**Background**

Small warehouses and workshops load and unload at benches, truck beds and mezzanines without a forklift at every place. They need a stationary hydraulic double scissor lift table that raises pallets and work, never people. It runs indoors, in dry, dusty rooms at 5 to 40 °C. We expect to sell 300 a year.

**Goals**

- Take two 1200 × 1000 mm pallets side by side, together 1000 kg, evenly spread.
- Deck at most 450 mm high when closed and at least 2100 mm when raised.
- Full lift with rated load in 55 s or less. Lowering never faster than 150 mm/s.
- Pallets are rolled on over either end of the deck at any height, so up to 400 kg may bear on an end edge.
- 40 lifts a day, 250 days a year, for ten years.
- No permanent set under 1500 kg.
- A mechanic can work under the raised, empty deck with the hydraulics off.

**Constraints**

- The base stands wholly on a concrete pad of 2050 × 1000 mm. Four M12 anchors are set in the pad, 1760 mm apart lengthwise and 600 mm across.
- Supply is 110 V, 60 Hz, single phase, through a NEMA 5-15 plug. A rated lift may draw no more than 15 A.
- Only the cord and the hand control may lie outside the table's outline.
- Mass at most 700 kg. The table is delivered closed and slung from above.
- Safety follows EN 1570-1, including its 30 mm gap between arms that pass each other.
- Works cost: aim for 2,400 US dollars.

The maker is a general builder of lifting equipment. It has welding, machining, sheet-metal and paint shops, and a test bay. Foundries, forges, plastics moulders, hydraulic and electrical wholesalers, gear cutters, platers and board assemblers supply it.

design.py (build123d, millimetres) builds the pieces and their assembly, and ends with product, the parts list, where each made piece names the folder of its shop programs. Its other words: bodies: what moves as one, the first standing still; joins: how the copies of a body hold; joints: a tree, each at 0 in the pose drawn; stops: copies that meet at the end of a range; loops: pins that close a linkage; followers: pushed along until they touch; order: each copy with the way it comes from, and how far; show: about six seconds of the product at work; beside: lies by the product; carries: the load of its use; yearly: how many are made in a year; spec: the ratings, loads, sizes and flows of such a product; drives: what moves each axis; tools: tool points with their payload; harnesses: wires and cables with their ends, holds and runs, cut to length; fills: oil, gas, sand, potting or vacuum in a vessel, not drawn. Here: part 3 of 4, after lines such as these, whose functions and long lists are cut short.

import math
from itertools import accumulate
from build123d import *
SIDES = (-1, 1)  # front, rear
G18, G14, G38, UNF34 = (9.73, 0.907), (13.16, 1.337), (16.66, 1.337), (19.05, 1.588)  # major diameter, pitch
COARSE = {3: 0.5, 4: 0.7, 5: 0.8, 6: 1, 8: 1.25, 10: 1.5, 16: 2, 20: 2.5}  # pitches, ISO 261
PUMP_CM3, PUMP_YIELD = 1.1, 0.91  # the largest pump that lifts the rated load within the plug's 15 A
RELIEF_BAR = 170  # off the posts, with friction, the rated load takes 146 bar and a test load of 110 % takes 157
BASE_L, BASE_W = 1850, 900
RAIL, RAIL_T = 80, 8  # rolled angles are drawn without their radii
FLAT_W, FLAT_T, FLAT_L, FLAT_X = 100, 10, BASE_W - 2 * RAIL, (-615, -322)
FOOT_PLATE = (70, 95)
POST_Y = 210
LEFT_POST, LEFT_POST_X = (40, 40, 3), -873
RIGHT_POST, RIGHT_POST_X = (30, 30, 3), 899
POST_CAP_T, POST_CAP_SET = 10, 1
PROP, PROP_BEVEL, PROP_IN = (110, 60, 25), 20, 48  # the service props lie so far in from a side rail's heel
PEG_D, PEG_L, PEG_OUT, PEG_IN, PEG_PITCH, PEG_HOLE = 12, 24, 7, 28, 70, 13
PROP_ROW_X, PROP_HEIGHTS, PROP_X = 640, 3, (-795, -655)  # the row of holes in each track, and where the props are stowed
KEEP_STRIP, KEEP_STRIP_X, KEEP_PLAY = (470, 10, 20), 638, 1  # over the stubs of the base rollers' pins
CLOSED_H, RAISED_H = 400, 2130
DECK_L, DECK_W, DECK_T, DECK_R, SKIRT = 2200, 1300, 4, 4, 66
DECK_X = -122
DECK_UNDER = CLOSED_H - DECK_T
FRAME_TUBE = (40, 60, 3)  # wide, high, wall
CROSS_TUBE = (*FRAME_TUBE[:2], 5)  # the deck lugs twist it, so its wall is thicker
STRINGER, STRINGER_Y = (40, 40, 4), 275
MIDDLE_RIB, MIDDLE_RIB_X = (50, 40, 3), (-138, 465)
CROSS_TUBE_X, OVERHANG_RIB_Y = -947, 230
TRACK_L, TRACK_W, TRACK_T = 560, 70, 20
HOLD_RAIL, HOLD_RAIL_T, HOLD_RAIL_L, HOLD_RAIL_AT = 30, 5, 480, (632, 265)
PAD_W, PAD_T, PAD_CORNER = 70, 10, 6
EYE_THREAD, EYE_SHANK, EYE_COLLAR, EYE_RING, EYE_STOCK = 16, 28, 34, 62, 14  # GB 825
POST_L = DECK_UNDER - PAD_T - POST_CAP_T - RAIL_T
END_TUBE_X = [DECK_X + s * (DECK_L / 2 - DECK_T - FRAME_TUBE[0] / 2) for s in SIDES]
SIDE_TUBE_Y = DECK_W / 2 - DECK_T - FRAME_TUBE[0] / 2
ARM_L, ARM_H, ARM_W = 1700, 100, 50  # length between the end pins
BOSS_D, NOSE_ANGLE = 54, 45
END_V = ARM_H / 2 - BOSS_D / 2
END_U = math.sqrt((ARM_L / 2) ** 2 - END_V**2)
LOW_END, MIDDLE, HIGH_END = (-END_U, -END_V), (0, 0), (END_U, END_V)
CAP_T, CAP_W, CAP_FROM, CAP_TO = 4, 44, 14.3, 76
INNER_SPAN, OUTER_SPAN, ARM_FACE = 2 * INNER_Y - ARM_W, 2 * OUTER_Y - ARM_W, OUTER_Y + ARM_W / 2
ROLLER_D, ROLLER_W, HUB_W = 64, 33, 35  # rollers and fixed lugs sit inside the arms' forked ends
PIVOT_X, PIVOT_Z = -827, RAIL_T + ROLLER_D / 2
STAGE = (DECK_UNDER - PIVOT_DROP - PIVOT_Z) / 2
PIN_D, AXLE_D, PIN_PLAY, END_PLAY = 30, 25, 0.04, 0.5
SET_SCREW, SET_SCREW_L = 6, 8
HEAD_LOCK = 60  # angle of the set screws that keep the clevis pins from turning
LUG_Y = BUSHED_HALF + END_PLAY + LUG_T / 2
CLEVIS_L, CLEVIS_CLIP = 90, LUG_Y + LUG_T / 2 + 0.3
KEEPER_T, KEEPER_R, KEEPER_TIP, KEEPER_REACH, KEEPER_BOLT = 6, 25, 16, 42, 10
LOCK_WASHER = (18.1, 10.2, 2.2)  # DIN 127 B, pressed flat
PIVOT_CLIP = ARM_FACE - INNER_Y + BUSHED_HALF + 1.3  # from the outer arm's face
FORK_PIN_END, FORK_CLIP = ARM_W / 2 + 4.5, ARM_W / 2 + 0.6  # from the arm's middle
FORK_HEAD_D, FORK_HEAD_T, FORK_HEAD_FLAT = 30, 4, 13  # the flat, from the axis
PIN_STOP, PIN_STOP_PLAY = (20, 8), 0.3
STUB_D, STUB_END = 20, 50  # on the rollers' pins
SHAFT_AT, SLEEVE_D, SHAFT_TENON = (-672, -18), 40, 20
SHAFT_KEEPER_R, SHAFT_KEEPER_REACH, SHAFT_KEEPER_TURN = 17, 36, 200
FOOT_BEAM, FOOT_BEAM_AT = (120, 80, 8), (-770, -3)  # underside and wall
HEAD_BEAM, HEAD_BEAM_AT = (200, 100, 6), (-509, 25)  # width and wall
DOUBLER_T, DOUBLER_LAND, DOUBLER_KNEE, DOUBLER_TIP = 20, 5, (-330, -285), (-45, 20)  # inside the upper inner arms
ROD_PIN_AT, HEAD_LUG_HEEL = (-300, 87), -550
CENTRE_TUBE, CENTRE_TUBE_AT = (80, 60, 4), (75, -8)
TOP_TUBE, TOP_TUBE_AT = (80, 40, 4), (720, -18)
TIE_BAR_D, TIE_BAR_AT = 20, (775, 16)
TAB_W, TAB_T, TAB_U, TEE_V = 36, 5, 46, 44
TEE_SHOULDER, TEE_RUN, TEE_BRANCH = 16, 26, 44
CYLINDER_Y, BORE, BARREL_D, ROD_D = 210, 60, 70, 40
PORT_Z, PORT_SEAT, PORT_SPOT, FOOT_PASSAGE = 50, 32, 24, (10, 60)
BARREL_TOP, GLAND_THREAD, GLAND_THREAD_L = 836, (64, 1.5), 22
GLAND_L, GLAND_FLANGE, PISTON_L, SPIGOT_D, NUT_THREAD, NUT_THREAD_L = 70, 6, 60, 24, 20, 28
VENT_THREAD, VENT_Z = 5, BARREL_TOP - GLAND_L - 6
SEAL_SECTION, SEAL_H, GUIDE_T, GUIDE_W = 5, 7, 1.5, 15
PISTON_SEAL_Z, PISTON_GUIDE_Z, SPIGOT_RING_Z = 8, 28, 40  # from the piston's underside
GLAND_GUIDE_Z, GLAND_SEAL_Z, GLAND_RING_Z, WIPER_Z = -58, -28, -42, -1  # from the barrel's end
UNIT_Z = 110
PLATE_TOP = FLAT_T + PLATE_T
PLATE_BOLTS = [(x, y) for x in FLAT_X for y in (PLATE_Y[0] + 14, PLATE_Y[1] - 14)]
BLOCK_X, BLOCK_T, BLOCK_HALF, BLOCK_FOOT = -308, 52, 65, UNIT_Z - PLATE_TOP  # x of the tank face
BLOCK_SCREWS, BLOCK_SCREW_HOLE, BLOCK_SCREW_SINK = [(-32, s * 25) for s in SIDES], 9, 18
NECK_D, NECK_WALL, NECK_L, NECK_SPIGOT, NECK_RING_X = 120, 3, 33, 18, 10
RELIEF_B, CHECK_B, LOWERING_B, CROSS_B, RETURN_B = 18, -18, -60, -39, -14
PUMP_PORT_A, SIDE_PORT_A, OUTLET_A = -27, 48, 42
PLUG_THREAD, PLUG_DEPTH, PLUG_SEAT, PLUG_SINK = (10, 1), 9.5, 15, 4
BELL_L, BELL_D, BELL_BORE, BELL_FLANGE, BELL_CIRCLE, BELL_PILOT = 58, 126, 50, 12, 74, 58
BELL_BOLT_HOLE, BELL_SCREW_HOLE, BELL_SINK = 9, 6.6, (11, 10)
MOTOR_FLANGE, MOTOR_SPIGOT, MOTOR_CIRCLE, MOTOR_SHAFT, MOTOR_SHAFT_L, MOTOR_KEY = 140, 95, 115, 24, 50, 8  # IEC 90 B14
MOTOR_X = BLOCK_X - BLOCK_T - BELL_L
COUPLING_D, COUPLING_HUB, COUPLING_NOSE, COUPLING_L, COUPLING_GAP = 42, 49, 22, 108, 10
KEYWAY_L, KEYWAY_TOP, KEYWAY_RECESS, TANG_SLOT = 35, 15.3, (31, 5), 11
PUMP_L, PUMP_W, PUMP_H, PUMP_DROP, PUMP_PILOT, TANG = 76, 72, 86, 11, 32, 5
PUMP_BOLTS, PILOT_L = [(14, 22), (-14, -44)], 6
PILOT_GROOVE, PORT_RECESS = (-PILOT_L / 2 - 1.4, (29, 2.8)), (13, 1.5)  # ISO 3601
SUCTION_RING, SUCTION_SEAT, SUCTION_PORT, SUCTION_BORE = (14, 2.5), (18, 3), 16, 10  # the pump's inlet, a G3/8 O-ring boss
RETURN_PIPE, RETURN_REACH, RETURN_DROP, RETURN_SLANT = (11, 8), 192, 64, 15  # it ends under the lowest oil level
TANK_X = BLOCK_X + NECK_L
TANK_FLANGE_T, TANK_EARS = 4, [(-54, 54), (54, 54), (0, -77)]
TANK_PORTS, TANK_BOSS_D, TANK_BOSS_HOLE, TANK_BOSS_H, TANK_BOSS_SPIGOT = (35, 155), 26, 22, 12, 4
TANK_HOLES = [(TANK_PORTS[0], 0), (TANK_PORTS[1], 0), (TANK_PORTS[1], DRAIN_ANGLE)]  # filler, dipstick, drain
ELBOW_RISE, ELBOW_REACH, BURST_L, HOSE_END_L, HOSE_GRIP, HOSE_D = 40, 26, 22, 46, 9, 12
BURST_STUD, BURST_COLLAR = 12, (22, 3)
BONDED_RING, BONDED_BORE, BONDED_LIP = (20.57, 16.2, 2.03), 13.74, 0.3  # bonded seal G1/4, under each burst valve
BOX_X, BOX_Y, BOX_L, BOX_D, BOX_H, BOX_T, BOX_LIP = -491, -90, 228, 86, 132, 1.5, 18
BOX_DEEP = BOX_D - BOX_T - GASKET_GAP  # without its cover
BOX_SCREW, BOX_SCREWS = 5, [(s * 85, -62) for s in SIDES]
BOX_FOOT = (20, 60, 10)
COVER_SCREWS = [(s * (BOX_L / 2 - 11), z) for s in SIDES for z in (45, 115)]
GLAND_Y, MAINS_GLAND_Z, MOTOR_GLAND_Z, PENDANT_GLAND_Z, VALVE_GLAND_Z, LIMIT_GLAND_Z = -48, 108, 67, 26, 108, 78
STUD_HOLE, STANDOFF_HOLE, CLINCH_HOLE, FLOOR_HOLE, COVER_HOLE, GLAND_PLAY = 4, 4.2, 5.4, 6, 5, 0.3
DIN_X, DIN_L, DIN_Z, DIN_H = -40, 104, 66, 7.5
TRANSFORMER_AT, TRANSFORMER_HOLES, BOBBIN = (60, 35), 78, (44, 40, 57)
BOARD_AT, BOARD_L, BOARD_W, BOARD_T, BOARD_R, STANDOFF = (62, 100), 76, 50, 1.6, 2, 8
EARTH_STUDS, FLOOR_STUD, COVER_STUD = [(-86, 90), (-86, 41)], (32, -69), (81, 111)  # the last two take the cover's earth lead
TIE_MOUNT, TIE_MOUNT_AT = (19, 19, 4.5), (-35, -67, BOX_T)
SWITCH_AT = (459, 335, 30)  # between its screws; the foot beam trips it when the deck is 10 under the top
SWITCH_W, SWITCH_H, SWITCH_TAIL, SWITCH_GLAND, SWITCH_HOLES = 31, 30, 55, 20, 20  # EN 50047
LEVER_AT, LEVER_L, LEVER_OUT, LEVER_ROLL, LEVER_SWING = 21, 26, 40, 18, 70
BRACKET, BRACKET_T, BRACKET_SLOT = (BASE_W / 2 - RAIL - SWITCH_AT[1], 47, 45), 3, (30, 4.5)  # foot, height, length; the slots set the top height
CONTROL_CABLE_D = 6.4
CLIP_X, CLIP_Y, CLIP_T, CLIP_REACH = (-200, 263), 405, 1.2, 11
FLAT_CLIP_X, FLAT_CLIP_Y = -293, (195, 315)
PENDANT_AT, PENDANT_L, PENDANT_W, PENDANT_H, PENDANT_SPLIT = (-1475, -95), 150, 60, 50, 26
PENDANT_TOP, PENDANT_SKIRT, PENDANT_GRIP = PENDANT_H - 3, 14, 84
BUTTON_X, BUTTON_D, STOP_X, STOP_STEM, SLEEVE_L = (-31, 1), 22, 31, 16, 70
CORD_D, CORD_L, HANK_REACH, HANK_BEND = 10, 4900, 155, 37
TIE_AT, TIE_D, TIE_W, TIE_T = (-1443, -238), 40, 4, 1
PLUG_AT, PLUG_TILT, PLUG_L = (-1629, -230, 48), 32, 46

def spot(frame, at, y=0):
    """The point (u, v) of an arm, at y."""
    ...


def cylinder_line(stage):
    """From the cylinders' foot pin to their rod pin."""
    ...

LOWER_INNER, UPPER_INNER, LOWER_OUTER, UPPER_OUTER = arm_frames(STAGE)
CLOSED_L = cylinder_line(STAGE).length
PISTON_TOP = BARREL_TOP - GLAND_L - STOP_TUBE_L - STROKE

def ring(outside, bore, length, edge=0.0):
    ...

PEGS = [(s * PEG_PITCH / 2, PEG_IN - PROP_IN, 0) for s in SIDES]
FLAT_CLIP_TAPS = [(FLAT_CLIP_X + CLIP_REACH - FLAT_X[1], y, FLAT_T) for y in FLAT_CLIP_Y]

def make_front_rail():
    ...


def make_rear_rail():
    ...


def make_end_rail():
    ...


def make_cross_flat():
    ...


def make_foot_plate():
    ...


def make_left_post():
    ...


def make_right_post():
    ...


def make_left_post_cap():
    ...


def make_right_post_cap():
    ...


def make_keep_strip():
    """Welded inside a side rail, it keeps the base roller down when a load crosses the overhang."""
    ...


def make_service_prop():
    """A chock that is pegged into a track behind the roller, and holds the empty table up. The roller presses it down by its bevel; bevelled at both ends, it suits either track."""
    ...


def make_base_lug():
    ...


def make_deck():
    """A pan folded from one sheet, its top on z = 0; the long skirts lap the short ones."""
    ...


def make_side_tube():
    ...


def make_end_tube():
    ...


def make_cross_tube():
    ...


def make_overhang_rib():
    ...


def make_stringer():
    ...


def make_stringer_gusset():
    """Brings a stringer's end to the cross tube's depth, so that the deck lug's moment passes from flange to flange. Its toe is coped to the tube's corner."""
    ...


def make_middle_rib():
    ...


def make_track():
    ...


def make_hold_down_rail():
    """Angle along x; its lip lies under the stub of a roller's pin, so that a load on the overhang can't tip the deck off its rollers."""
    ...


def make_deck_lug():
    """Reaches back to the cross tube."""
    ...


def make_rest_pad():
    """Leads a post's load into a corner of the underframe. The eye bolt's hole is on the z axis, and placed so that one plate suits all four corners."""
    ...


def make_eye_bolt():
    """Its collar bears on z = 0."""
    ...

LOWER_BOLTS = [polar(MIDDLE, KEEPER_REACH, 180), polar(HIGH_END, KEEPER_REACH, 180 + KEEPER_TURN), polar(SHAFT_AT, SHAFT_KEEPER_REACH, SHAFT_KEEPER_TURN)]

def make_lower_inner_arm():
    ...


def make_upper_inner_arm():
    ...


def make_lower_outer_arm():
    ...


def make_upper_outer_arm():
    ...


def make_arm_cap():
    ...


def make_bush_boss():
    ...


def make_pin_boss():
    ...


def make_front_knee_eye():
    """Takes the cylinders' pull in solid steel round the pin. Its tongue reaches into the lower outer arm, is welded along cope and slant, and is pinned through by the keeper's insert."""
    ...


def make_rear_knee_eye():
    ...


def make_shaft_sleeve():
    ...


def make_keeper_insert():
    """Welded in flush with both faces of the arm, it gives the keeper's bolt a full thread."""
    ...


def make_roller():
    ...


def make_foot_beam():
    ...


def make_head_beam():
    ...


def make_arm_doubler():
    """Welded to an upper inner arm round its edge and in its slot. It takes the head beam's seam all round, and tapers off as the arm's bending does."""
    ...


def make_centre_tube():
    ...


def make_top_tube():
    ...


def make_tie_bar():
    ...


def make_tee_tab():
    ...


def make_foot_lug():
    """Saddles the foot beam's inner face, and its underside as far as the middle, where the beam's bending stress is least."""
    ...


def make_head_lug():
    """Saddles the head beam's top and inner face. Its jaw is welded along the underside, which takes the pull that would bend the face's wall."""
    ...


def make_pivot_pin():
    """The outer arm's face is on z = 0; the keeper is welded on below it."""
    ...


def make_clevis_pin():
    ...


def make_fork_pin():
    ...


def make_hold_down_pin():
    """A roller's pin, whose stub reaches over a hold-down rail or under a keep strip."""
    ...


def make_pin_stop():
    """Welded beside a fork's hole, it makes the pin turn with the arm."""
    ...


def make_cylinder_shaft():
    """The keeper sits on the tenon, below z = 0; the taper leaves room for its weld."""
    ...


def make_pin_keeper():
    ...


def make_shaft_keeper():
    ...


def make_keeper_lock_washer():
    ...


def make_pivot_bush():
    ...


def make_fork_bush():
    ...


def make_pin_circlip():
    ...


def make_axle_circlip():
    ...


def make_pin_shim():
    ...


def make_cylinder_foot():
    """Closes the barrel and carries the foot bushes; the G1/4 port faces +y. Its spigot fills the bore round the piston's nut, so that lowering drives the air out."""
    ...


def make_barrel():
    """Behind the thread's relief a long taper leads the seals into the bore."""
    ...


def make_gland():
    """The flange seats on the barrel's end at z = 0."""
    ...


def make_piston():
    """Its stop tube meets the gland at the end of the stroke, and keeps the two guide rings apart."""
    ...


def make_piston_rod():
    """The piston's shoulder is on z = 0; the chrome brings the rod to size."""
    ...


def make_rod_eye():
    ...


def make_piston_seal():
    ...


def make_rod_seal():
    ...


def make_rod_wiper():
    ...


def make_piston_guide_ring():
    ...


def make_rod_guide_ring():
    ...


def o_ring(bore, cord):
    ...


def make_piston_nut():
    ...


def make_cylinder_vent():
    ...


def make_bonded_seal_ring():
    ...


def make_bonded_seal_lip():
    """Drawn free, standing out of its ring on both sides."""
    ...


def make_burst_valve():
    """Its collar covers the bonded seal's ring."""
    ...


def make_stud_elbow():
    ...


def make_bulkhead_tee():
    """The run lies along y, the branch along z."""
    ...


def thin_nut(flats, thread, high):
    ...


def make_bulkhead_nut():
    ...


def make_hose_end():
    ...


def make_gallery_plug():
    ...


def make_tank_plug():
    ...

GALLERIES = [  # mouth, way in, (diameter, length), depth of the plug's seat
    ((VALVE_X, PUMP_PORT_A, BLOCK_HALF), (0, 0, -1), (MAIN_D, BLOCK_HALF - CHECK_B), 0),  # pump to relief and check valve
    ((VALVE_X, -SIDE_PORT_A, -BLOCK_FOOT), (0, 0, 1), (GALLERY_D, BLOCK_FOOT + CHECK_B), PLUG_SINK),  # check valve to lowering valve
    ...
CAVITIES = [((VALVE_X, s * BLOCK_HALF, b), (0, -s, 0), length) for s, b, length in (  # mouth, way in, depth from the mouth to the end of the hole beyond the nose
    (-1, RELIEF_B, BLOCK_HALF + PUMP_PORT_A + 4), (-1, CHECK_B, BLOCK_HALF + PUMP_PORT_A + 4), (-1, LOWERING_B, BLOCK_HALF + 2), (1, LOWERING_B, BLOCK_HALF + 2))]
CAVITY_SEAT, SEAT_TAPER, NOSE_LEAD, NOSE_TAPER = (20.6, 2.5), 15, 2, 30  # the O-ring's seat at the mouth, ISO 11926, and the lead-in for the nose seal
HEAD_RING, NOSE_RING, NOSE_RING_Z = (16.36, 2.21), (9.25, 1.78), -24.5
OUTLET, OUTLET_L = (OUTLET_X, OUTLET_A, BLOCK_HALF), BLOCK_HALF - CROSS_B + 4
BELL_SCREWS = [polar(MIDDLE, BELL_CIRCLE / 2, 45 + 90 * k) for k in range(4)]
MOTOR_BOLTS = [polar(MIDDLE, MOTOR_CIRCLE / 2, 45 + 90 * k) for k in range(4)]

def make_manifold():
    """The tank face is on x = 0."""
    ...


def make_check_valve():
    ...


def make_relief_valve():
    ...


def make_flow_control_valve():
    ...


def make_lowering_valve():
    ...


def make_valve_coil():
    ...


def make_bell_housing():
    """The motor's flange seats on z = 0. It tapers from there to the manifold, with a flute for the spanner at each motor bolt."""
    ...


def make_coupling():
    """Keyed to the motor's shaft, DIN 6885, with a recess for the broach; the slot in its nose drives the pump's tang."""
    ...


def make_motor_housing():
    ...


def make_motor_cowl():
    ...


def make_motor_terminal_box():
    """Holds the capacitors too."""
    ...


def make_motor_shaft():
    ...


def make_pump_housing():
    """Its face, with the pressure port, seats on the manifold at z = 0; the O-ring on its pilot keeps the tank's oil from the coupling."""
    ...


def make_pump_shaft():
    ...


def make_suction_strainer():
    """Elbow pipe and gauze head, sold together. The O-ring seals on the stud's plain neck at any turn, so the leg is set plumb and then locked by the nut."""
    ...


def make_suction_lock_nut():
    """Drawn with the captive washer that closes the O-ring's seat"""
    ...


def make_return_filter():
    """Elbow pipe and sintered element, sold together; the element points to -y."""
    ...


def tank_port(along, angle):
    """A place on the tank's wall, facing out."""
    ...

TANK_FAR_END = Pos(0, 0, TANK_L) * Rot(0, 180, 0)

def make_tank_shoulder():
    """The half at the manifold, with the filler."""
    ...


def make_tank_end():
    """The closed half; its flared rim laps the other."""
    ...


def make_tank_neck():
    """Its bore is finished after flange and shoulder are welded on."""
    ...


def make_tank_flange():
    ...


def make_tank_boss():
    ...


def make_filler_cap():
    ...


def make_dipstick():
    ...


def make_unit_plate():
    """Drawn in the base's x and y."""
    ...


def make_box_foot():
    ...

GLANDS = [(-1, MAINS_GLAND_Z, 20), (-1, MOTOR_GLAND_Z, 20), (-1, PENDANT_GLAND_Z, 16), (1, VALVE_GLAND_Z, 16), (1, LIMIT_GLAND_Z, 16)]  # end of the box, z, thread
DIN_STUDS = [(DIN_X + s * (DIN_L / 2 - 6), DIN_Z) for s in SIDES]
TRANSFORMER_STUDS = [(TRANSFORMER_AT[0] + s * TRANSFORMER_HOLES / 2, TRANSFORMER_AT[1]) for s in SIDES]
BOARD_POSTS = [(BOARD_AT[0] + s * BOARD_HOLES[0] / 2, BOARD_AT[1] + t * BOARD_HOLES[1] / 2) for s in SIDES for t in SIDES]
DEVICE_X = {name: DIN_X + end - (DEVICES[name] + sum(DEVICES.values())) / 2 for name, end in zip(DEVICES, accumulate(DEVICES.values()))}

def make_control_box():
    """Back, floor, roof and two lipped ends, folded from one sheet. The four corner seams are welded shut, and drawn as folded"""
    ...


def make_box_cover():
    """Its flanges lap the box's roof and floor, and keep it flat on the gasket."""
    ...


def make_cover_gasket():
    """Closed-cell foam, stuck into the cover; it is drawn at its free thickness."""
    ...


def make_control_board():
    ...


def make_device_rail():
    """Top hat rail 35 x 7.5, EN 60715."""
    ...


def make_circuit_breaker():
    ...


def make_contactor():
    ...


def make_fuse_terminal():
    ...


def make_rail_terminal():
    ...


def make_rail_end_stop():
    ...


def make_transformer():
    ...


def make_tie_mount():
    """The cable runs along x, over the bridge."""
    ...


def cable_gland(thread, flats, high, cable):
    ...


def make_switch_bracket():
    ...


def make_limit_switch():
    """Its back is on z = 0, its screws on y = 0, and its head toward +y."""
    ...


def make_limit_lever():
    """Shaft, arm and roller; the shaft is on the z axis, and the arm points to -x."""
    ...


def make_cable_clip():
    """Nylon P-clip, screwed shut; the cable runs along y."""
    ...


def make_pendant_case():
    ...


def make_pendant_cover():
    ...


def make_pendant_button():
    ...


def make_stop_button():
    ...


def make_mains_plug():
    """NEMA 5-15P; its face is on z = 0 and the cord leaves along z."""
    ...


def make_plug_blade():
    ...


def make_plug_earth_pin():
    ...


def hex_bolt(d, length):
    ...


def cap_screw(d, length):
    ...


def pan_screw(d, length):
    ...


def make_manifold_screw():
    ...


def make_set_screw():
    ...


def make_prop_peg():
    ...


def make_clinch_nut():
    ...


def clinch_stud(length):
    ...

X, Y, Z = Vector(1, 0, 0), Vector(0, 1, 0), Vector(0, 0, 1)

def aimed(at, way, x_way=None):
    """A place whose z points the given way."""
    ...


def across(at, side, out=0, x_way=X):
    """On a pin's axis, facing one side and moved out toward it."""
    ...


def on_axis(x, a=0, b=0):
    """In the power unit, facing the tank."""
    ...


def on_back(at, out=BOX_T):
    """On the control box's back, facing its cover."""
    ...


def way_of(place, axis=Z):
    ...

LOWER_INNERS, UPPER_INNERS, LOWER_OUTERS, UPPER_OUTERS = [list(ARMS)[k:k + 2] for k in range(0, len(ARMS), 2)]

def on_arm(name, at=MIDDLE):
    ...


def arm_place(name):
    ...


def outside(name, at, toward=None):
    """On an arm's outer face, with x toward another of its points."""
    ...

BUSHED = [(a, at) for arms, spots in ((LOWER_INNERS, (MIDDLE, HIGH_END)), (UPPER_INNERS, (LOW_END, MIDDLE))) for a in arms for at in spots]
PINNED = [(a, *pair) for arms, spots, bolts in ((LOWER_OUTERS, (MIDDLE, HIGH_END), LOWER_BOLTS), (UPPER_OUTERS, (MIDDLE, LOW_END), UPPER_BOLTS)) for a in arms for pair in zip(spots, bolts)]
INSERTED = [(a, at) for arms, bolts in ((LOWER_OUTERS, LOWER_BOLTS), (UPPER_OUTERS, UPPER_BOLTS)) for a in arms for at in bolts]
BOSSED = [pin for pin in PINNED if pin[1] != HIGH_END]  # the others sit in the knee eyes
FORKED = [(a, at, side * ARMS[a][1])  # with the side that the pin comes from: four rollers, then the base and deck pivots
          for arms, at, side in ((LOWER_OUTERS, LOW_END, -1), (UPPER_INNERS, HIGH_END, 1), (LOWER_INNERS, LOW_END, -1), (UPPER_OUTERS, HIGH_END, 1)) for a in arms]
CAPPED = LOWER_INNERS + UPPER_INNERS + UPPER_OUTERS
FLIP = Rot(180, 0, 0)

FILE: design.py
CAPS = [arm_place(a) * Pos(END_U, 0, END_V) * Rot(0, 90 + NOSE_ANGLE, 0) * Pos(CAP_FROM, 0, BOSS_D / 2 - CAP_T) for a in CAPPED]
PINS = [outside(*pin) for pin in PINNED]
FORKS = [across(on_arm(a, at), side, x_way=way_of(arm_place(a)).cross(Y * side)) for a, at, side in FORKED]
SHAFT = outside(LOWER_OUTERS[0], SHAFT_AT, LOWER_BOLTS[2])
KEEPER_BOLTS = [*[pin * Pos(KEEPER_REACH, 0, KEEPER_T) for pin in PINS], SHAFT * Pos(SHAFT_KEEPER_REACH, 0, KEEPER_T)]
BASE_PIVOTS = [on_arm(a, LOW_END) for a in LOWER_INNERS]
DECK_PIVOTS = [on_arm(a, HIGH_END) for a in UPPER_OUTERS]
ROD_PINS = [spot(UPPER_INNER, ROD_PIN_AT, s * CYLINDER_Y) for s in SIDES]
LOCKS = [Pos(at + Y * s * LUG_Y) * Rot(UPPER_INNER.orientation) * Rot(0, 90 - HEAD_LOCK, 0) * Pos(0, 0, (PIN_D - PIN_PLAY) / 2 + SET_SCREW_L) for at in ROD_PINS for s in SIDES]
LUG_YS = [s * CYLINDER_Y + t * LUG_Y for s in SIDES for t in SIDES]
RAM_WAY = cylinder_line(STAGE).normalized()
CYLINDERS = [aimed(spot(LOWER_OUTER, SHAFT_AT, s * CYLINDER_Y), RAM_WAY, RAM_WAY.cross(Y * s)) for s in SIDES]
PISTONS = [c * Pos(0, 0, PISTON_TOP - PISTON_L) for c in CYLINDERS]
GLAND_SEATS = [c * Pos(0, 0, BARREL_TOP) for c in CYLINDERS]
BUSH_PAIRS = [on_arm(*boss) for boss in BUSHED] + [c.position for c in CYLINDERS] + ROD_PINS
EYES = [Vector(x, s * POST_Y, CLOSED_H) for x in (LEFT_POST_X, RIGHT_POST_X) for s in SIDES]
LENGTHWISE = Rot(0, 0, 90)
FRAME_Z, STRINGER_Z, POST_Z = DECK_UNDER - FRAME_TUBE[1] / 2, DECK_UNDER - STRINGER[1] / 2, RAIL_T + POST_L / 2
FRONT_RAIL = Pos(0, -BASE_W / 2, 0)
PROPS = [FRONT_RAIL * Pos(x, PROP_IN, RAIL_T) for x in PROP_X]
KNEES = [arm_place(a) * Pos(END_U, 0, END_V) for a in LOWER_OUTERS]

BLOCK = Pos(BLOCK_X, 0, UNIT_Z)
MOTOR, PUMP, TANK = on_axis(MOTOR_X), on_axis(BLOCK_X + NECK_SPIGOT), on_axis(TANK_X)
INLET = PUMP * Pos(0, -PUMP_DROP, PUMP_L)
VALVES = [BLOCK * aimed(at, -Vector(way), -X) for at, way, _ in CAVITIES]
PLUGS = [BLOCK * aimed(Vector(at) + Vector(way) * sink, -Vector(way)) for at, way, _, sink in GALLERIES]
TANK_BOSSES = [TANK * tank_port(*hole) for hole in TANK_HOLES]
PORTS = [c * aimed((0, PORT_SEAT, PORT_Z), Y, Z) for c in CYLINDERS]
BURST_VALVES = [port * Pos(0, 0, BONDED_RING[2]) for port in PORTS]
ELBOWS = [*[valve * Pos(0, 0, BURST_L) for valve in BURST_VALVES], BLOCK * Pos(OUTLET)]
TEE = LOWER_INNER * aimed((TAB_U + TAB_T + TEE_SHOULDER, 0, TEE_V), -X, Z)
HOSE_ENDS = [*[e * aimed((ELBOW_REACH - HOSE_GRIP, 0, ELBOW_RISE), X) for e in ELBOWS], *[TEE * across(Vector(), s, TEE_RUN - HOSE_GRIP) for s in SIDES], TEE * Pos(0, 0, TEE_BRANCH - HOSE_GRIP)]
BOX = Pos(BOX_X, BOX_Y, PLATE_TOP + BOX_FOOT[2])
COVER = BOX * Pos(0, -BOX_D, BOX_H / 2) * FLIP
BOX_GLANDS = [BOX * aimed((s * BOX_L / 2, GLAND_Y, z), X * s, Y) for s, z, _ in GLANDS]
BOX_STUDS = DIN_STUDS + TRANSFORMER_STUDS
EARTHS = [*[on_back(at, 0) for at in EARTH_STUDS], BOX * Pos(FLOOR_STUD), on_back(COVER_STUD, BOX_D) * FLIP]
ON_RAIL = {name: on_back((x, DIN_Z)) for name, x in DEVICE_X.items()}
SWITCH = aimed(SWITCH_AT, -Y, -Z)
LEVER = SWITCH * Pos(0, LEVER_AT, 0)
SWITCH_SCREWS = [SWITCH * Pos(s * SWITCH_HOLES / 2, 0, 0) for s in SIDES]
FRAME_EARTH = Pos(FLAT_X[0], 0, 0) * Pos(FLAT_CLIP_TAPS[0])
CLIPS = [*[Pos(FLAT_CLIP_X, y, FLAT_T) for y in FLAT_CLIP_Y], *[Pos(x, CLIP_Y, RAIL_T) * LENGTHWISE for x in CLIP_X]]
PENDANT = Pos(*PENDANT_AT, 0)
PLUG = Pos(PLUG_AT) * Rot(0, 90 + PLUG_TILT, 0)
TIE = Pos(*TIE_AT, TIE_D / 2 + TIE_T)

if __name__ == "__main__":
    def copies(piece, places):
        return [place * piece for place in places]

    assembly = Compound(children=[
        FRONT_RAIL * make_front_rail(),  # Front rail-1
        Pos(0, BASE_W / 2, 0) * Rot(0, 0, 180) * make_rear_rail(),  # Rear rail-1
        *copies(make_end_rail(), [Pos(s * BASE_L / 2, 0, 0) * Rot(0, 0, s * 90) for s in SIDES]),  # End rail
        *copies(make_cross_flat(), [Pos(x, 0, 0) for x in FLAT_X]),  # Cross flat
        *copies(make_foot_plate(), [Pos(RAIL + (FOOT_PLATE[0] - BASE_L) / 2, s * ((BASE_W - FOOT_PLATE[1]) / 2 - RAIL), 0) for s in SIDES]),  # Foot plate
        *copies(make_left_post(), [Pos(LEFT_POST_X, s * POST_Y, POST_Z) * Rot(90, 0, 0) for s in SIDES]),  # Left post
        *copies(make_right_post(), [Pos(RIGHT_POST_X, s * POST_Y, POST_Z) * Rot(90, 0, 0) for s in SIDES]),  # Right post
        *copies(make_left_post_cap(), [Pos(LEFT_POST_X, s * POST_Y, RAIL_T + POST_L) for s in SIDES]),  # Left post cap
        *copies(make_right_post_cap(), [Pos(RIGHT_POST_X, s * POST_Y, RAIL_T + POST_L) for s in SIDES]),  # Right post cap
        Pos(*SWITCH_AT[:2], 0) * Rot(0, 0, 180) * make_switch_bracket(),  # Switch bracket-1
        *copies(make_base_lug(), map(Pos, BASE_PIVOTS)),  # Base lug
        *copies(make_keep_strip(), [Pos(KEEP_STRIP_X, s * ((BASE_W - KEEP_STRIP[1]) / 2 - RAIL_T), PIVOT_Z + STUB_D / 2 + KEEP_PLAY) for s in SIDES]),  # Keep strip
        *copies(make_service_prop(), PROPS),  # Service prop
        *copies(make_prop_peg(), [prop * Pos(at) * Pos(0, 0, -PEG_OUT) for prop in PROPS for at in PEGS]),  # Prop peg
        Pos(DECK_X, 0, CLOSED_H) * make_deck(),  # Deck-1
        *copies(make_side_tube(), [Pos(DECK_X, s * SIDE_TUBE_Y, FRAME_Z) * LENGTHWISE for s in SIDES]),  # Side tube
        *copies(make_end_tube(), [Pos(x, 0, FRAME_Z) for x in END_TUBE_X]),  # End tube
        Pos(CROSS_TUBE_X, 0, FRAME_Z) * make_cross_tube(),  # Cross tube-1
        *copies(make_overhang_rib(), [Pos((END_TUBE_X[0] + CROSS_TUBE_X) / 2, s * OVERHANG_RIB_Y, FRAME_Z) * LENGTHWISE for s in SIDES]),  # Overhang rib
        *copies(make_stringer(), [Pos((END_TUBE_X[1] + CROSS_TUBE_X) / 2, s * STRINGER_Y, STRINGER_Z) * LENGTHWISE for s in SIDES]),  # Stringer
        *copies(make_stringer_gusset(), [Pos(CROSS_TUBE_X + CROSS_TUBE[0] / 2, s * STRINGER_Y, DECK_UNDER - STRINGER[1]) for s in SIDES]),  # Stringer gusset
        *copies(make_middle_rib(), [Pos(x, 0, STRINGER_Z) for x in MIDDLE_RIB_X]),  # Middle rib
        *copies(make_track(), [Pos(END_TUBE_X[1] - (FRAME_TUBE[0] + TRACK_L) / 2, s * (STRINGER_Y + (STRINGER[0] + TRACK_W) / 2), DECK_UNDER) for s in SIDES]),  # Track
        *copies(make_hold_down_rail(), [aimed((HOLD_RAIL_AT[0], s * HOLD_RAIL_AT[1], DECK_UNDER - STRINGER[1] - HOLD_RAIL), Z, X * s) for s in SIDES]),  # Hold-down rail
        *copies(make_deck_lug(), map(Pos, DECK_PIVOTS)),  # Deck lug
        *copies(make_rest_pad(), [aimed(at - Z * (DECK_T + PAD_T / 2), Z * at.Y, X) for at in EYES]),  # Rest pad
        *copies(make_eye_bolt(), [Pos(at) * LENGTHWISE for at in EYES]),  # Eye bolt
        *copies(make_lower_inner_arm(), map(arm_place, LOWER_INNERS)),  # Lower inner arm
        *copies(make_upper_inner_arm(), map(arm_place, UPPER_INNERS)),  # Upper inner arm
        *copies(make_lower_outer_arm(), map(arm_place, LOWER_OUTERS)),  # Lower outer arm
        *copies(make_upper_outer_arm(), map(arm_place, UPPER_OUTERS)),  # Upper outer arm
        *copies(make_arm_cap(), CAPS),  # Arm cap
        *copies(make_bush_boss(), [outside(*boss) * FLIP for boss in BUSHED]),  # Bush boss
        *copies(make_pin_boss(), [outside(*pin) * FLIP for pin in BOSSED]),  # Pin boss
        KNEES[0] * make_front_knee_eye(),  # Front knee eye-1
        KNEES[1] * make_rear_knee_eye(),  # Rear knee eye-1
        *copies(make_pin_stop(), [fork * Pos(0, FORK_HEAD_FLAT + PIN_STOP_PLAY + PIN_STOP[1] / 2, ARM_W / 2) for fork in FORKS]),  # Pin stop
        *copies(make_shaft_sleeve(), [outside(a, SHAFT_AT) * FLIP for a in LOWER_OUTERS]),  # Shaft sleeve
        *copies(make_keeper_insert(), [outside(*insert) * FLIP for insert in INSERTED]),  # Keeper insert
        LOWER_OUTER * Pos(FOOT_BEAM_AT[0], 0, FOOT_BEAM_AT[1]) * make_foot_beam(),  # Foot beam-1
        UPPER_INNER * Pos(HEAD_BEAM_AT[0], 0, HEAD_BEAM_AT[1]) * make_head_beam(),  # Head beam-1
        *copies(make_arm_doubler(), [UPPER_INNER * Pos(0, s * (INNER_SPAN - DOUBLER_T) / 2, 0) for s in SIDES]),  # Arm doubler
        LOWER_INNER * Pos(CENTRE_TUBE_AT[0], 0, CENTRE_TUBE_AT[1]) * make_centre_tube(),  # Centre tube-1

        UPPER_INNER * Pos(TOP_TUBE_AT[0], 0, TOP_TUBE_AT[1]) * make_top_tube(),  # Top tube-1
        LOWER_INNER * Pos(TIE_BAR_AT[0], 0, TIE_BAR_AT[1]) * make_tie_bar(),  # Tie bar-1
        LOWER_INNER * Pos(TAB_U, 0, TEE_V) * make_tee_tab(),  # Tee tab-1
        *copies(make_foot_lug(), [LOWER_OUTER * Pos(SHAFT_AT[0], -y, SHAFT_AT[1]) for y in LUG_YS]),  # Foot lug
        *copies(make_head_lug(), [UPPER_INNER * Pos(ROD_PIN_AT[0], y, ROD_PIN_AT[1]) for y in LUG_YS]),  # Head lug
        *copies(make_pivot_bush(), [across(at, s, ARM_W / 2) for at in BUSH_PAIRS for s in SIDES]),  # Pivot bush
        *copies(make_pivot_pin(), [pin * FLIP for pin in PINS]),  # Pivot pin
        *copies(make_pin_keeper(), PINS),  # Pin keeper
        SHAFT * FLIP * make_cylinder_shaft(),  # Cylinder shaft-1
        SHAFT * make_shaft_keeper(),  # Shaft keeper-1
        *copies(make_keeper_lock_washer(), KEEPER_BOLTS),  # Keeper lock washer
        *copies(hex_bolt(KEEPER_BOLT, 20), [place * Pos(0, 0, LOCK_WASHER[2]) for place in KEEPER_BOLTS]),  # Keeper bolt
        *copies(make_clevis_pin(), [across(at, 1) for at in ROD_PINS]),  # Clevis pin
        *copies(make_set_screw(), LOCKS),  # Set screw
        *copies(make_pin_shim(), [pin * FLIP * Pos(0, 0, PIVOT_CLIP - 1.1) for pin in PINS]),  # Pin shim
        *copies(make_pin_circlip(), [pin * FLIP * Pos(0, 0, PIVOT_CLIP) for pin in PINS]),  # Pin circlip
        *copies(make_pin_circlip(), [across(at, s, CLEVIS_CLIP) for at in ROD_PINS for s in SIDES]),  # Pin circlip
        *copies(make_roller(), [fork * Pos(0, 0, -ROLLER_W / 2) for fork in FORKS[:4]]),  # Roller
        *copies(make_fork_bush(), [across(fork.position, s, wide / 2) for fork, wide in zip(FORKS, 4 * [ROLLER_W] + 4 * [HUB_W]) for s in SIDES]),  # Fork bush
        *copies(make_fork_pin(), FORKS[4:]),  # Fork pin
        *copies(make_hold_down_pin(), FORKS[:4]),  # Hold-down pin
        *copies(make_axle_circlip(), [fork * FLIP * Pos(0, 0, FORK_CLIP) for fork in FORKS]),  # Axle circlip
        *copies(make_cylinder_foot(), CYLINDERS),  # Cylinder foot
        *copies(make_barrel(), CYLINDERS),  # Cylinder barrel
        *copies(make_gland(), GLAND_SEATS),  # Gland
        *copies(make_rod_guide_ring(), [g * Pos(0, 0, GLAND_GUIDE_Z) for g in GLAND_SEATS]),  # Rod guide ring
        *copies(make_rod_seal(), [g * Pos(0, 0, GLAND_SEAL_Z + SEAL_H + 1) * FLIP for g in GLAND_SEATS]),  # Rod seal
        *copies(make_rod_wiper(), [g * Pos(0, 0, WIPER_Z) for g in GLAND_SEATS]),  # Rod wiper
        *copies(o_ring(55, 3), [g * Pos(0, 0, GLAND_RING_Z) for g in GLAND_SEATS]),  # Gland O-ring
        *copies(make_cylinder_vent(), [c * aimed((0, BARREL_D / 2, VENT_Z), Y) for c in CYLINDERS]),  # Cylinder vent
        *copies(make_piston_rod(), [p * Pos(0, 0, PISTON_L) for p in PISTONS]),  # Piston rod
        *copies(make_rod_eye(), [c * Pos(0, 0, CLOSED_L) for c in CYLINDERS]),  # Rod eye
        *copies(make_piston(), PISTONS),  # Piston
        *copies(make_piston_seal(), [p * Pos(0, 0, PISTON_SEAL_Z + SEAL_H + 1) * FLIP for p in PISTONS]),  # Piston seal
        *copies(make_piston_guide_ring(), [p * Pos(0, 0, PISTON_GUIDE_Z) for p in PISTONS]),  # Piston guide ring
        *copies(o_ring(21, 2), [p * Pos(0, 0, SPIGOT_RING_Z) for p in PISTONS]),  # Piston O-ring
        *copies(make_piston_nut(), [p * FLIP for p in PISTONS]),  # Piston nut
        *copies(make_bonded_seal_ring(), PORTS),  # Bonded seal ring
        *copies(make_bonded_seal_lip(), PORTS),  # Bonded seal lip
        *copies(make_burst_valve(), BURST_VALVES),  # Burst valve
        *copies(make_stud_elbow(), ELBOWS),  # Stud elbow
        TEE * make_bulkhead_tee(),  # Bulkhead tee-1
        TEE * Pos(0, 0, TEE_SHOULDER + TAB_T) * make_bulkhead_nut(),  # Bulkhead nut-1
        *copies(make_hose_end(), HOSE_ENDS),  # Hose end
        Pos(0, 0, FLAT_T) * make_unit_plate(),  # Unit plate-1
        *copies(make_box_foot(), [Pos(BOX_X + x, BOX_Y - BOX_D / 2, PLATE_TOP) for x, _ in BOX_SCREWS]),  # Box foot
        *copies(ring(16, 8.4, 1.6), [Pos(*at, PLATE_TOP) for at in PLATE_BOLTS]),  # Plate washer
        *copies(hex_bolt(8, 16), [Pos(*at, PLATE_TOP + 1.6) for at in PLATE_BOLTS]),  # Plate bolt
        BLOCK * make_manifold(),  # Manifold-1
        *copies(make_manifold_screw(), [Pos(BLOCK_X + x, a, FLAT_T + 0.04) * FLIP for x, a in BLOCK_SCREWS]),  # Manifold screw
        *copies(make_gallery_plug(), PLUGS),  # Gallery plug
        VALVES[0] * make_relief_valve(),  # Relief valve-1
        VALVES[1] * make_check_valve(),  # Check valve-1
        VALVES[2] * make_lowering_valve(),  # Lowering valve-1
        VALVES[2] * make_valve_coil(),  # Valve coil-1
        VALVES[3] * make_flow_control_valve(),  # Flow control valve-1
        *copies(o_ring(*HEAD_RING), [valve * Pos(0, 0, -CAVITY_SEAT[1] / 2) for valve in VALVES]),  # Valve head O-ring
        *copies(o_ring(*NOSE_RING), [valve * Pos(0, 0, NOSE_RING_Z) for valve in VALVES]),  # Valve nose O-ring
        MOTOR * make_bell_housing(),  # Bell housing-1
        *copies(cap_screw(6, 60), [MOTOR * Pos(*at, BELL_SINK[1]) * FLIP for at in BELL_SCREWS]),  # Bell screw
        MOTOR * make_motor_housing(),  # Motor housing-1
        MOTOR * make_motor_cowl(),  # Motor cowl-1
        MOTOR * make_motor_terminal_box(),  # Motor terminal box-1
        MOTOR * make_motor_shaft(),  # Motor shaft-1
        *copies(hex_bolt(8, 25), [MOTOR * Pos(*at, BELL_FLANGE) for at in MOTOR_BOLTS]),  # Motor bolt
        MOTOR * Pos(0, 0, COUPLING_GAP) * make_coupling(),  # Coupling-1
        MOTOR * aimed((MOTOR_SHAFT / 2 + SET_SCREW_L, 0, COUPLING_GAP + KEYWAY_L / 2), X) * make_set_screw(),  # Set screw
        PUMP * make_pump_housing(),  # Pump housing-1
        PUMP * make_pump_shaft(),  # Pump shaft-1
        PUMP * Pos(0, 0, -PILOT_L / 2) * o_ring(29, 2),  # Pilot O-ring-1
        PUMP * Pos(PUMP_PORT_A, 0, PORT_RECESS[1] - 1) * o_ring(9, 2),  # Port O-ring-1
        *copies(cap_screw(8, 90), [PUMP * Pos(*at, PUMP_L) for at in PUMP_BOLTS]),  # Pump screw
        INLET * make_suction_strainer(),  # Suction strainer-1
        INLET * make_suction_lock_nut(),  # Suction lock nut-1
        INLET * Pos(0, 0, -SUCTION_SEAT[1] / 2) * o_ring(*SUCTION_RING),  # Suction O-ring-1
        PUMP * Pos(SIDE_PORT_A, RETURN_B, 0) * Rot(0, 0, -RETURN_SLANT) * make_return_filter(),  # Return filter-1
        on_axis(BLOCK_X + NECK_RING_X) * o_ring(115, 3),  # Tank O-ring-1
        TANK * make_tank_shoulder(),  # Tank shoulder-1
        TANK * TANK_FAR_END * make_tank_end(),  # Tank end-1
        on_axis(BLOCK_X) * make_tank_neck(),  # Tank neck-1
        on_axis(BLOCK_X) * make_tank_flange(),  # Tank flange-1
        *copies(make_tank_boss(), TANK_BOSSES),  # Tank boss
        TANK_BOSSES[0] * Pos(0, 0, TANK_BOSS_H) * make_filler_cap(),  # Filler cap-1
        TANK_BOSSES[1] * Pos(0, 0, TANK_BOSS_H) * make_dipstick(),  # Dipstick-1
        TANK_BOSSES[2] * Pos(0, 0, TANK_BOSS_H) * make_tank_plug(),  # Tank plug-1
        *copies(hex_bolt(6, 16), [on_axis(BLOCK_X + TANK_FLANGE_T, *at) for at in TANK_EARS]),  # Tank bolt
        BOX * make_control_box(),  # Control box-1
        COVER * make_box_cover(),  # Box cover-1
        COVER * aimed((0, -BOX_T, 0), -Y, X) * make_cover_gasket(),  # Cover gasket-1
        *copies(cap_screw(5, 8), [BOX * Pos(*at, BOX_T) for at in BOX_SCREWS]),  # Box screw
        *copies(make_clinch_nut(), [on_back(at, BOX_DEEP - BOX_T) * FLIP for at in COVER_SCREWS]),  # Clinch nut
        *copies(pan_screw(4, 8), [on_back(at, BOX_D) for at in COVER_SCREWS]),  # Cover screw
        *copies(clinch_stud(8), [on_back(at, 0) for at in BOX_STUDS]),  # Clinch stud
        *copies(thin_nut(7, 4, 3.2), [on_back(at, BOX_T + 1) for at in BOX_STUDS]),  # Stud nut
        *copies(clinch_stud(10), EARTHS),  # Earth stud
        *copies(ring(8, 4.3, 0.5), [*[stud * Pos(0, 0, BOX_T + 1) for stud in EARTHS], FRAME_EARTH * Pos(0, 0, 1)]),  # Earth lock washer
        FRAME_EARTH * Pos(0, 0, 1.5) * pan_screw(4, 8),  # Earth screw-1
        *copies(thin_nut(7, 4, 3.2), [stud * Pos(0, 0, BOX_T + 1.5) for stud in EARTHS]),  # Earth nut
        *copies(ring(STANDOFF_HOLE, 3, STANDOFF), [on_back(at, 0) for at in BOARD_POSTS]),  # Standoff
        on_back(BOARD_AT, STANDOFF) * make_control_board(),  # Control board-1
        *copies(pan_screw(3, 6), [on_back(at, STANDOFF + BOARD_T) for at in BOARD_POSTS]),  # Board screw
        on_back(TRANSFORMER_AT) * make_transformer(),  # Transformer-1
        on_back((DIN_X, DIN_Z)) * make_device_rail(),  # Device rail-1
        ON_RAIL["Circuit breaker-1"] * make_circuit_breaker(),  # Circuit breaker-1
        ON_RAIL["Contactor-1"] * make_contactor(),  # Contactor-1
        ON_RAIL["Fuse terminal-1"] * make_fuse_terminal(),  # Fuse terminal-1
        ON_RAIL["Rail terminal-1"] * make_rail_terminal(),  # Rail terminal-1
        *copies(make_rail_end_stop(), [ON_RAIL[f"Rail end stop-{n}"] for n in (1, 2)]),  # Rail end stop
        BOX * Pos(TIE_MOUNT_AT) * make_tie_mount(),  # Tie mount-1
        *copies(cable_gland(20, 24, 26, CORD_D), BOX_GLANDS[:2]),  # Power cable gland
        *copies(cable_gland(16, 19, 23, CONTROL_CABLE_D), BOX_GLANDS[2:]),  # Control cable gland
        *copies(thin_nut(26, 20, 5), [g * FLIP * Pos(0, 0, BOX_T) for g in BOX_GLANDS[:2]]),  # Power gland nut
        *copies(thin_nut(22, 16, 5), [g * FLIP * Pos(0, 0, BOX_T) for g in BOX_GLANDS[2:]]),  # Control gland nut
        SWITCH * make_limit_switch(),  # Limit switch-1
        LEVER * make_limit_lever(),  # Limit lever-1
        *copies(pan_screw(4, 40), [at * Pos(0, 0, SWITCH_H) for at in SWITCH_SCREWS]),  # Switch screw
        *copies(ring(9, 4.3, 0.8), [at * FLIP * Pos(0, 0, BRACKET_T) for at in SWITCH_SCREWS]),  # Switch washer
        *copies(thin_nut(7, 4, 3.2), [at * FLIP * Pos(0, 0, BRACKET_T + 0.8) for at in SWITCH_SCREWS]),  # Switch nut
        *copies(make_cable_clip(), CLIPS),  # Cable clip
        *copies(pan_screw(4, 8), [clip * Pos(CLIP_REACH, 0, 2 * CLIP_T) for clip in CLIPS]),  # Clip screw
        PENDANT * make_pendant_case(),  # Pendant case-1
        PENDANT * make_pendant_cover(),  # Pendant cover-1
        *copies(make_pendant_button(), [PENDANT * Pos(x, 0, PENDANT_H) for x in BUTTON_X]),  # Pendant button
        PENDANT * Pos(STOP_X, 0, PENDANT_H) * make_stop_button(),  # Emergency stop button-1
        PENDANT * Pos(STOP_X, 0, PENDANT_TOP) * ring(27, STOP_STEM + 0.2, 8),  # Stop button collar-1
        PLUG * make_mains_plug(),  # Mains plug-1
        *copies(make_plug_blade(), [PLUG * Pos(s * 6.35, -5.2, 0) for s in SIDES]),  # Plug blade
        PLUG * Pos(0, 6.7, 0) * make_plug_earth_pin(),  # Plug earth pin-1
        TIE * aimed((-TIE_W / 2, 0, 0), X) * ring(TIE_D + 2 * TIE_T, TIE_D, TIE_W),  # Cord tie-1
    ])


# Pieces

RED, BLACK, WHITE = "#d92114 paint", "#1c1c1a paint", "#ebe7e2 paint"
YELLOW_ZINC = "brass"  # yellow-passivated zinc on steel
S235, S355, C45, ALUMINIUM = "mild steel S235", "structural steel S355", "steel C45", "aluminium 6061-T6"
MOTOR_NAME = "single-phase capacitor induction motor IEC 90L B14, 2.2 kW, 3450 rpm, 110 V 60 Hz, with thermal cut-out"
PUMP_NAME = f"gear pump group 1, {PUMP_CM3} cm3, tang drive, face port, inlet G3/8 O-ring boss, 250 bar"
STRAINER_NAME = "suction strainer 150 micron on an adjustable elbow pipe G3/8, with lock nut and captive washer"
BONDED_NAME = "bonded seal G 1/4, 13.74 x 20.57 x 2.03, nitrile, 400 bar"
LOWERING_NAME = "cartridge valve size 8, solenoid 2/2 normally closed, 24 V DC 20 W, manual release, 3/4-16 UNF"
SWITCH_NAME = "pre-wired position switch EN 50047, 31 x 87 x 30, sprung roller lever, trips at 25 of 70 degrees, 1 NC forced opening, 240 V 3 A"
PENDANT_NAME = "pendant station, up and down hold-to-run, emergency stop 2 NC twist release, 24 V 5 A, IP65"
PLUG_NAME = "NEMA mains plug 5-15P, moulded on its cord"


def made(material, finish, *names, **words):
    return {name: {"folder": name.lower().replace(" ", "_").replace("-", "_"), "material": material, "finish": finish, **words} for name in names}


def bought(name, material, finish, grams, *threads, **words):
    return {"bought": name, "material": material, "finish": finish, "grams": grams, **({"threads": list(threads)} if threads else {}), **words}


def thread(male, size, start, end):
    """A thread between two points, or between two heights on the z axis."""
    start, end = [p if isinstance(p, tuple) else (0, 0, p) for p in (start, end)]
    return {"male": male, "d": size[0], "pitch": size[1], "from": start, "to": end}


CARTRIDGE_THREAD = thread(True, UNF34, -3, -13)
EYE_SIZE = (EYE_THREAD, COARSE[EYE_THREAD])
pieces = {
    **made(S235, RED, "Front rail", "Rear rail", "End rail", "Cross flat", "Foot plate", "Left post", "Right post", "Keep strip", "Service prop", "Switch bracket",
           "Deck", "Side tube", "End tube", "Cross tube", "Overhang rib", "Stringer", "Middle rib", "Hold-down rail", "Rest pad"),
    **made(S235, RED, "Left post cap", "Right post cap", threads=[thread(False, EYE_SIZE, POST_CAP_T, 0)]),
    **made(S355, RED, "Base lug", "Deck lug", "Stringer gusset", "Track"),
    **made(S355, BLACK, "Lower inner arm", "Upper inner arm", "Lower outer arm", "Upper outer arm", "Bush boss", "Pin boss", "Shaft sleeve", "Foot beam", "Head beam",
           "Front knee eye", "Rear knee eye", "Arm doubler", "Centre tube", "Top tube", "Foot lug", "Head lug", "Cylinder foot", "Cylinder barrel", "Rod eye"),
    **made(S235, BLACK, "Arm cap", "Tie bar", "Tee tab", "Pin keeper", "Shaft keeper", "Keeper insert", "Pin stop", "Unit plate", "Box foot", "Tank neck", "Tank flange", "Tank boss"),
    **made("steel DC01", BLACK, "Tank shoulder", "Tank end"),
    **made("alloy steel 42CrMo4", BLACK, "Pivot pin", "Cylinder shaft"),  # bar sold quenched and tempered
    **made(C45, "zinc steel", "Clevis pin", "Fork pin", "Hold-down pin", "Roller"),
    **made(C45, "blackened steel", "Gland", "Coupling"),
    **made(C45, "steel", "Piston"),
    **made(C45, "chrome", "Piston rod"),
    **made(ALUMINIUM, "aluminium", "Manifold", "Bell housing"),
    **made("steel DC01", WHITE, "Control box", "Box cover"),
    **made("foam", "black rubber", "Cover gasket"),
    **made("FR4", "green plastic", "Control board"),
    **{name: {"bought": size} for name, size in {
        "Keeper bolt": "ISO4017 M10x20", "Plate washer": "ISO7089 M8", "Switch screw": "ISO7045 M4x40", "Switch washer": "ISO7089 M4", "Piston nut": "ISO7040 M20",
        "Cover screw": "ISO7045 M4x8", "Clip screw": "ISO7045 M4x8", "Clinch nut": "CLINCH M4", "Clinch stud": "STUD M4x8", "Standoff": "STANDOFF M3x8",
        "Earth stud": "STUD M4x10", "Earth nut": "ISO4032 M4", "Earth screw": "ISO7045 M4x8", "Prop peg": "ISO2338 12x24",
        "Gland O-ring": "ORING 55x3", "Piston O-ring": "ORING 21x2", "Tank O-ring": "ORING 115x3", "Pilot O-ring": "ORING 29x2", "Port O-ring": "ORING 9x2",
        "Suction O-ring": "ORING 14x2.5", "Valve head O-ring": "ORING 16.36x2.21", "Valve nose O-ring": "ORING 9.25x1.78"}.items()},
    **{name: {"bought": f"{size} thread lock"} for name, size in {
        "Plate bolt": "ISO4017 M8x16", "Motor bolt": "ISO4017 M8x25", "Tank bolt": "ISO4017 M6x16", "Manifold screw": "ISO10642 M8x20", "Pump screw": "ISO4762 M8x90", "Bell screw": "ISO4762 M6x60",
        "Box screw": "ISO4762 M5x8", "Set screw": "ISO4026 M6x8", "Board screw": "ISO7045 M3x6", "Stud nut": "ISO4032 M4", "Switch nut": "ISO4032 M4"}.items()},
    "Eye bolt": bought("GB 825 eye bolt M16 x 28, 630 kg, steel C20, zinc-plated", "forged steel C20", "zinc steel", 250, thread(True, EYE_SIZE, -EYE_SHANK, 0)),
    "Keeper lock washer": bought("spring lock washer M10, DIN 127 B, 10.2 x 18.1 x 2.2", "spring steel", "zinc steel", 2.6),
    "Pivot bush": bought("flanged composite bush 30 x 34 x 26, flange 42", "mild steel strip with sintered bronze and PTFE lining", "tin-plated steel", 46),
    "Fork bush": bought("flanged composite bush 25 x 28 x 16.5, flange 35", "mild steel strip with sintered bronze and PTFE lining", "tin-plated steel", 19),
    "Pin circlip": bought("shaft circlip DIN 471 30 x 1.5, groove 28.6 x 1.6", "spring steel", "blackened steel", 3.2, flexible=True),
    "Axle circlip": bought("shaft circlip DIN 471 25 x 1.2, groove 23.9 x 1.3", "spring steel", "blackened steel", 1.8, flexible=True),
    "Pin shim": bought("shim ring 30 x 42 x 1, steel, DIN 988", "steel", "steel", 5.3),
    "Piston seal": bought("hydraulic piston seal 50 x 60 x 7, polyurethane u-cup, 400 bar", "rubber PU", "blue", 5.8),
    "Rod seal": bought("hydraulic rod seal 40 x 50 x 7, polyurethane u-cup, 400 bar", "rubber PU", "blue", 4.8),
    "Rod wiper": bought("rod wiper 40 x 48 x 8, groove 5 wide, polyurethane", "rubber PU", "blue", 3.2),
    "Piston guide ring": bought("slit guide strip 57 x 60 x 15, bronze-filled PTFE", "PTFE", "brown plastic", 12, flexible=True),
    "Rod guide ring": bought("slit guide strip 40 x 43 x 15, bronze-filled PTFE", "PTFE", "brown plastic", 9, flexible=True),
    "Cylinder vent": bought("sintered breather plug M5", "brass", "brass", 2, thread(True, (5, 0.8), 0, -4)),
    "Bonded seal ring": bought(BONDED_NAME, "steel", "zinc steel", 2),
    "Bonded seal lip": bought(BONDED_NAME, "rubber NBR", "black rubber", 0.15),
    "Burst valve": bought("hose burst valve G1/4 in a male-female body, shuts at 3.6 L/min, 350 bar", "steel", YELLOW_ZINC, 50, thread(True, G14, 0, -BURST_STUD), thread(False, G14, BURST_L, BURST_L - 13)),
    "Stud elbow": bought("adjustable long stud elbow G1/4, 60 degree cone, with O-ring, 350 bar", "steel", YELLOW_ZINC, 78, thread(True, G14, 0, -11),
                         thread(True, G14, (ELBOW_REACH, 0, ELBOW_RISE), (ELBOW_REACH - 12, 0, ELBOW_RISE))),
    "Bulkhead tee": bought("bulkhead branch tee G1/4, 60 degree cones, 350 bar", "steel", YELLOW_ZINC, 95, thread(True, G14, TEE_BRANCH, TEE_SHOULDER),
                           *[thread(True, G14, (0, s * TEE_RUN, 0), (0, s * (TEE_RUN - 12), 0)) for s in SIDES]),
    "Bulkhead nut": bought("bulkhead lock nut G1/4", "steel", YELLOW_ZINC, 8, thread(False, G14, 0, 6)),
    "Hose end": bought("crimped hose fitting DN6, G1/4 swivel nut, 225 bar", "steel", YELLOW_ZINC, 60, thread(False, G14, 0, HOSE_GRIP)),
    "Gallery plug": bought("screw plug M10x1 with captive NBR seal, 400 bar", "steel", "zinc steel", 7, thread(True, PLUG_THREAD, 0, -8)),
    "Tank plug": bought("screw plug G3/8 with captive NBR seal", "steel", "zinc steel", 29, thread(True, G38, 0, -12)),
    "Filler cap": bought("filler breather cap G3/8 with NBR seal", "PA6", "red plastic", 15, thread(True, G38, 0, -10)),
    "Dipstick": bought("dipstick plug G3/8 with captive NBR seal, rod 175 with two marks", "steel", "zinc steel", 45, thread(True, G38, 0, -12)),
    "Relief valve": bought(f"cartridge valve size 8, relief, set to {RELIEF_BAR} bar, 3/4-16 UNF, 20 L/min", "steel", "blackened steel", 160, CARTRIDGE_THREAD),
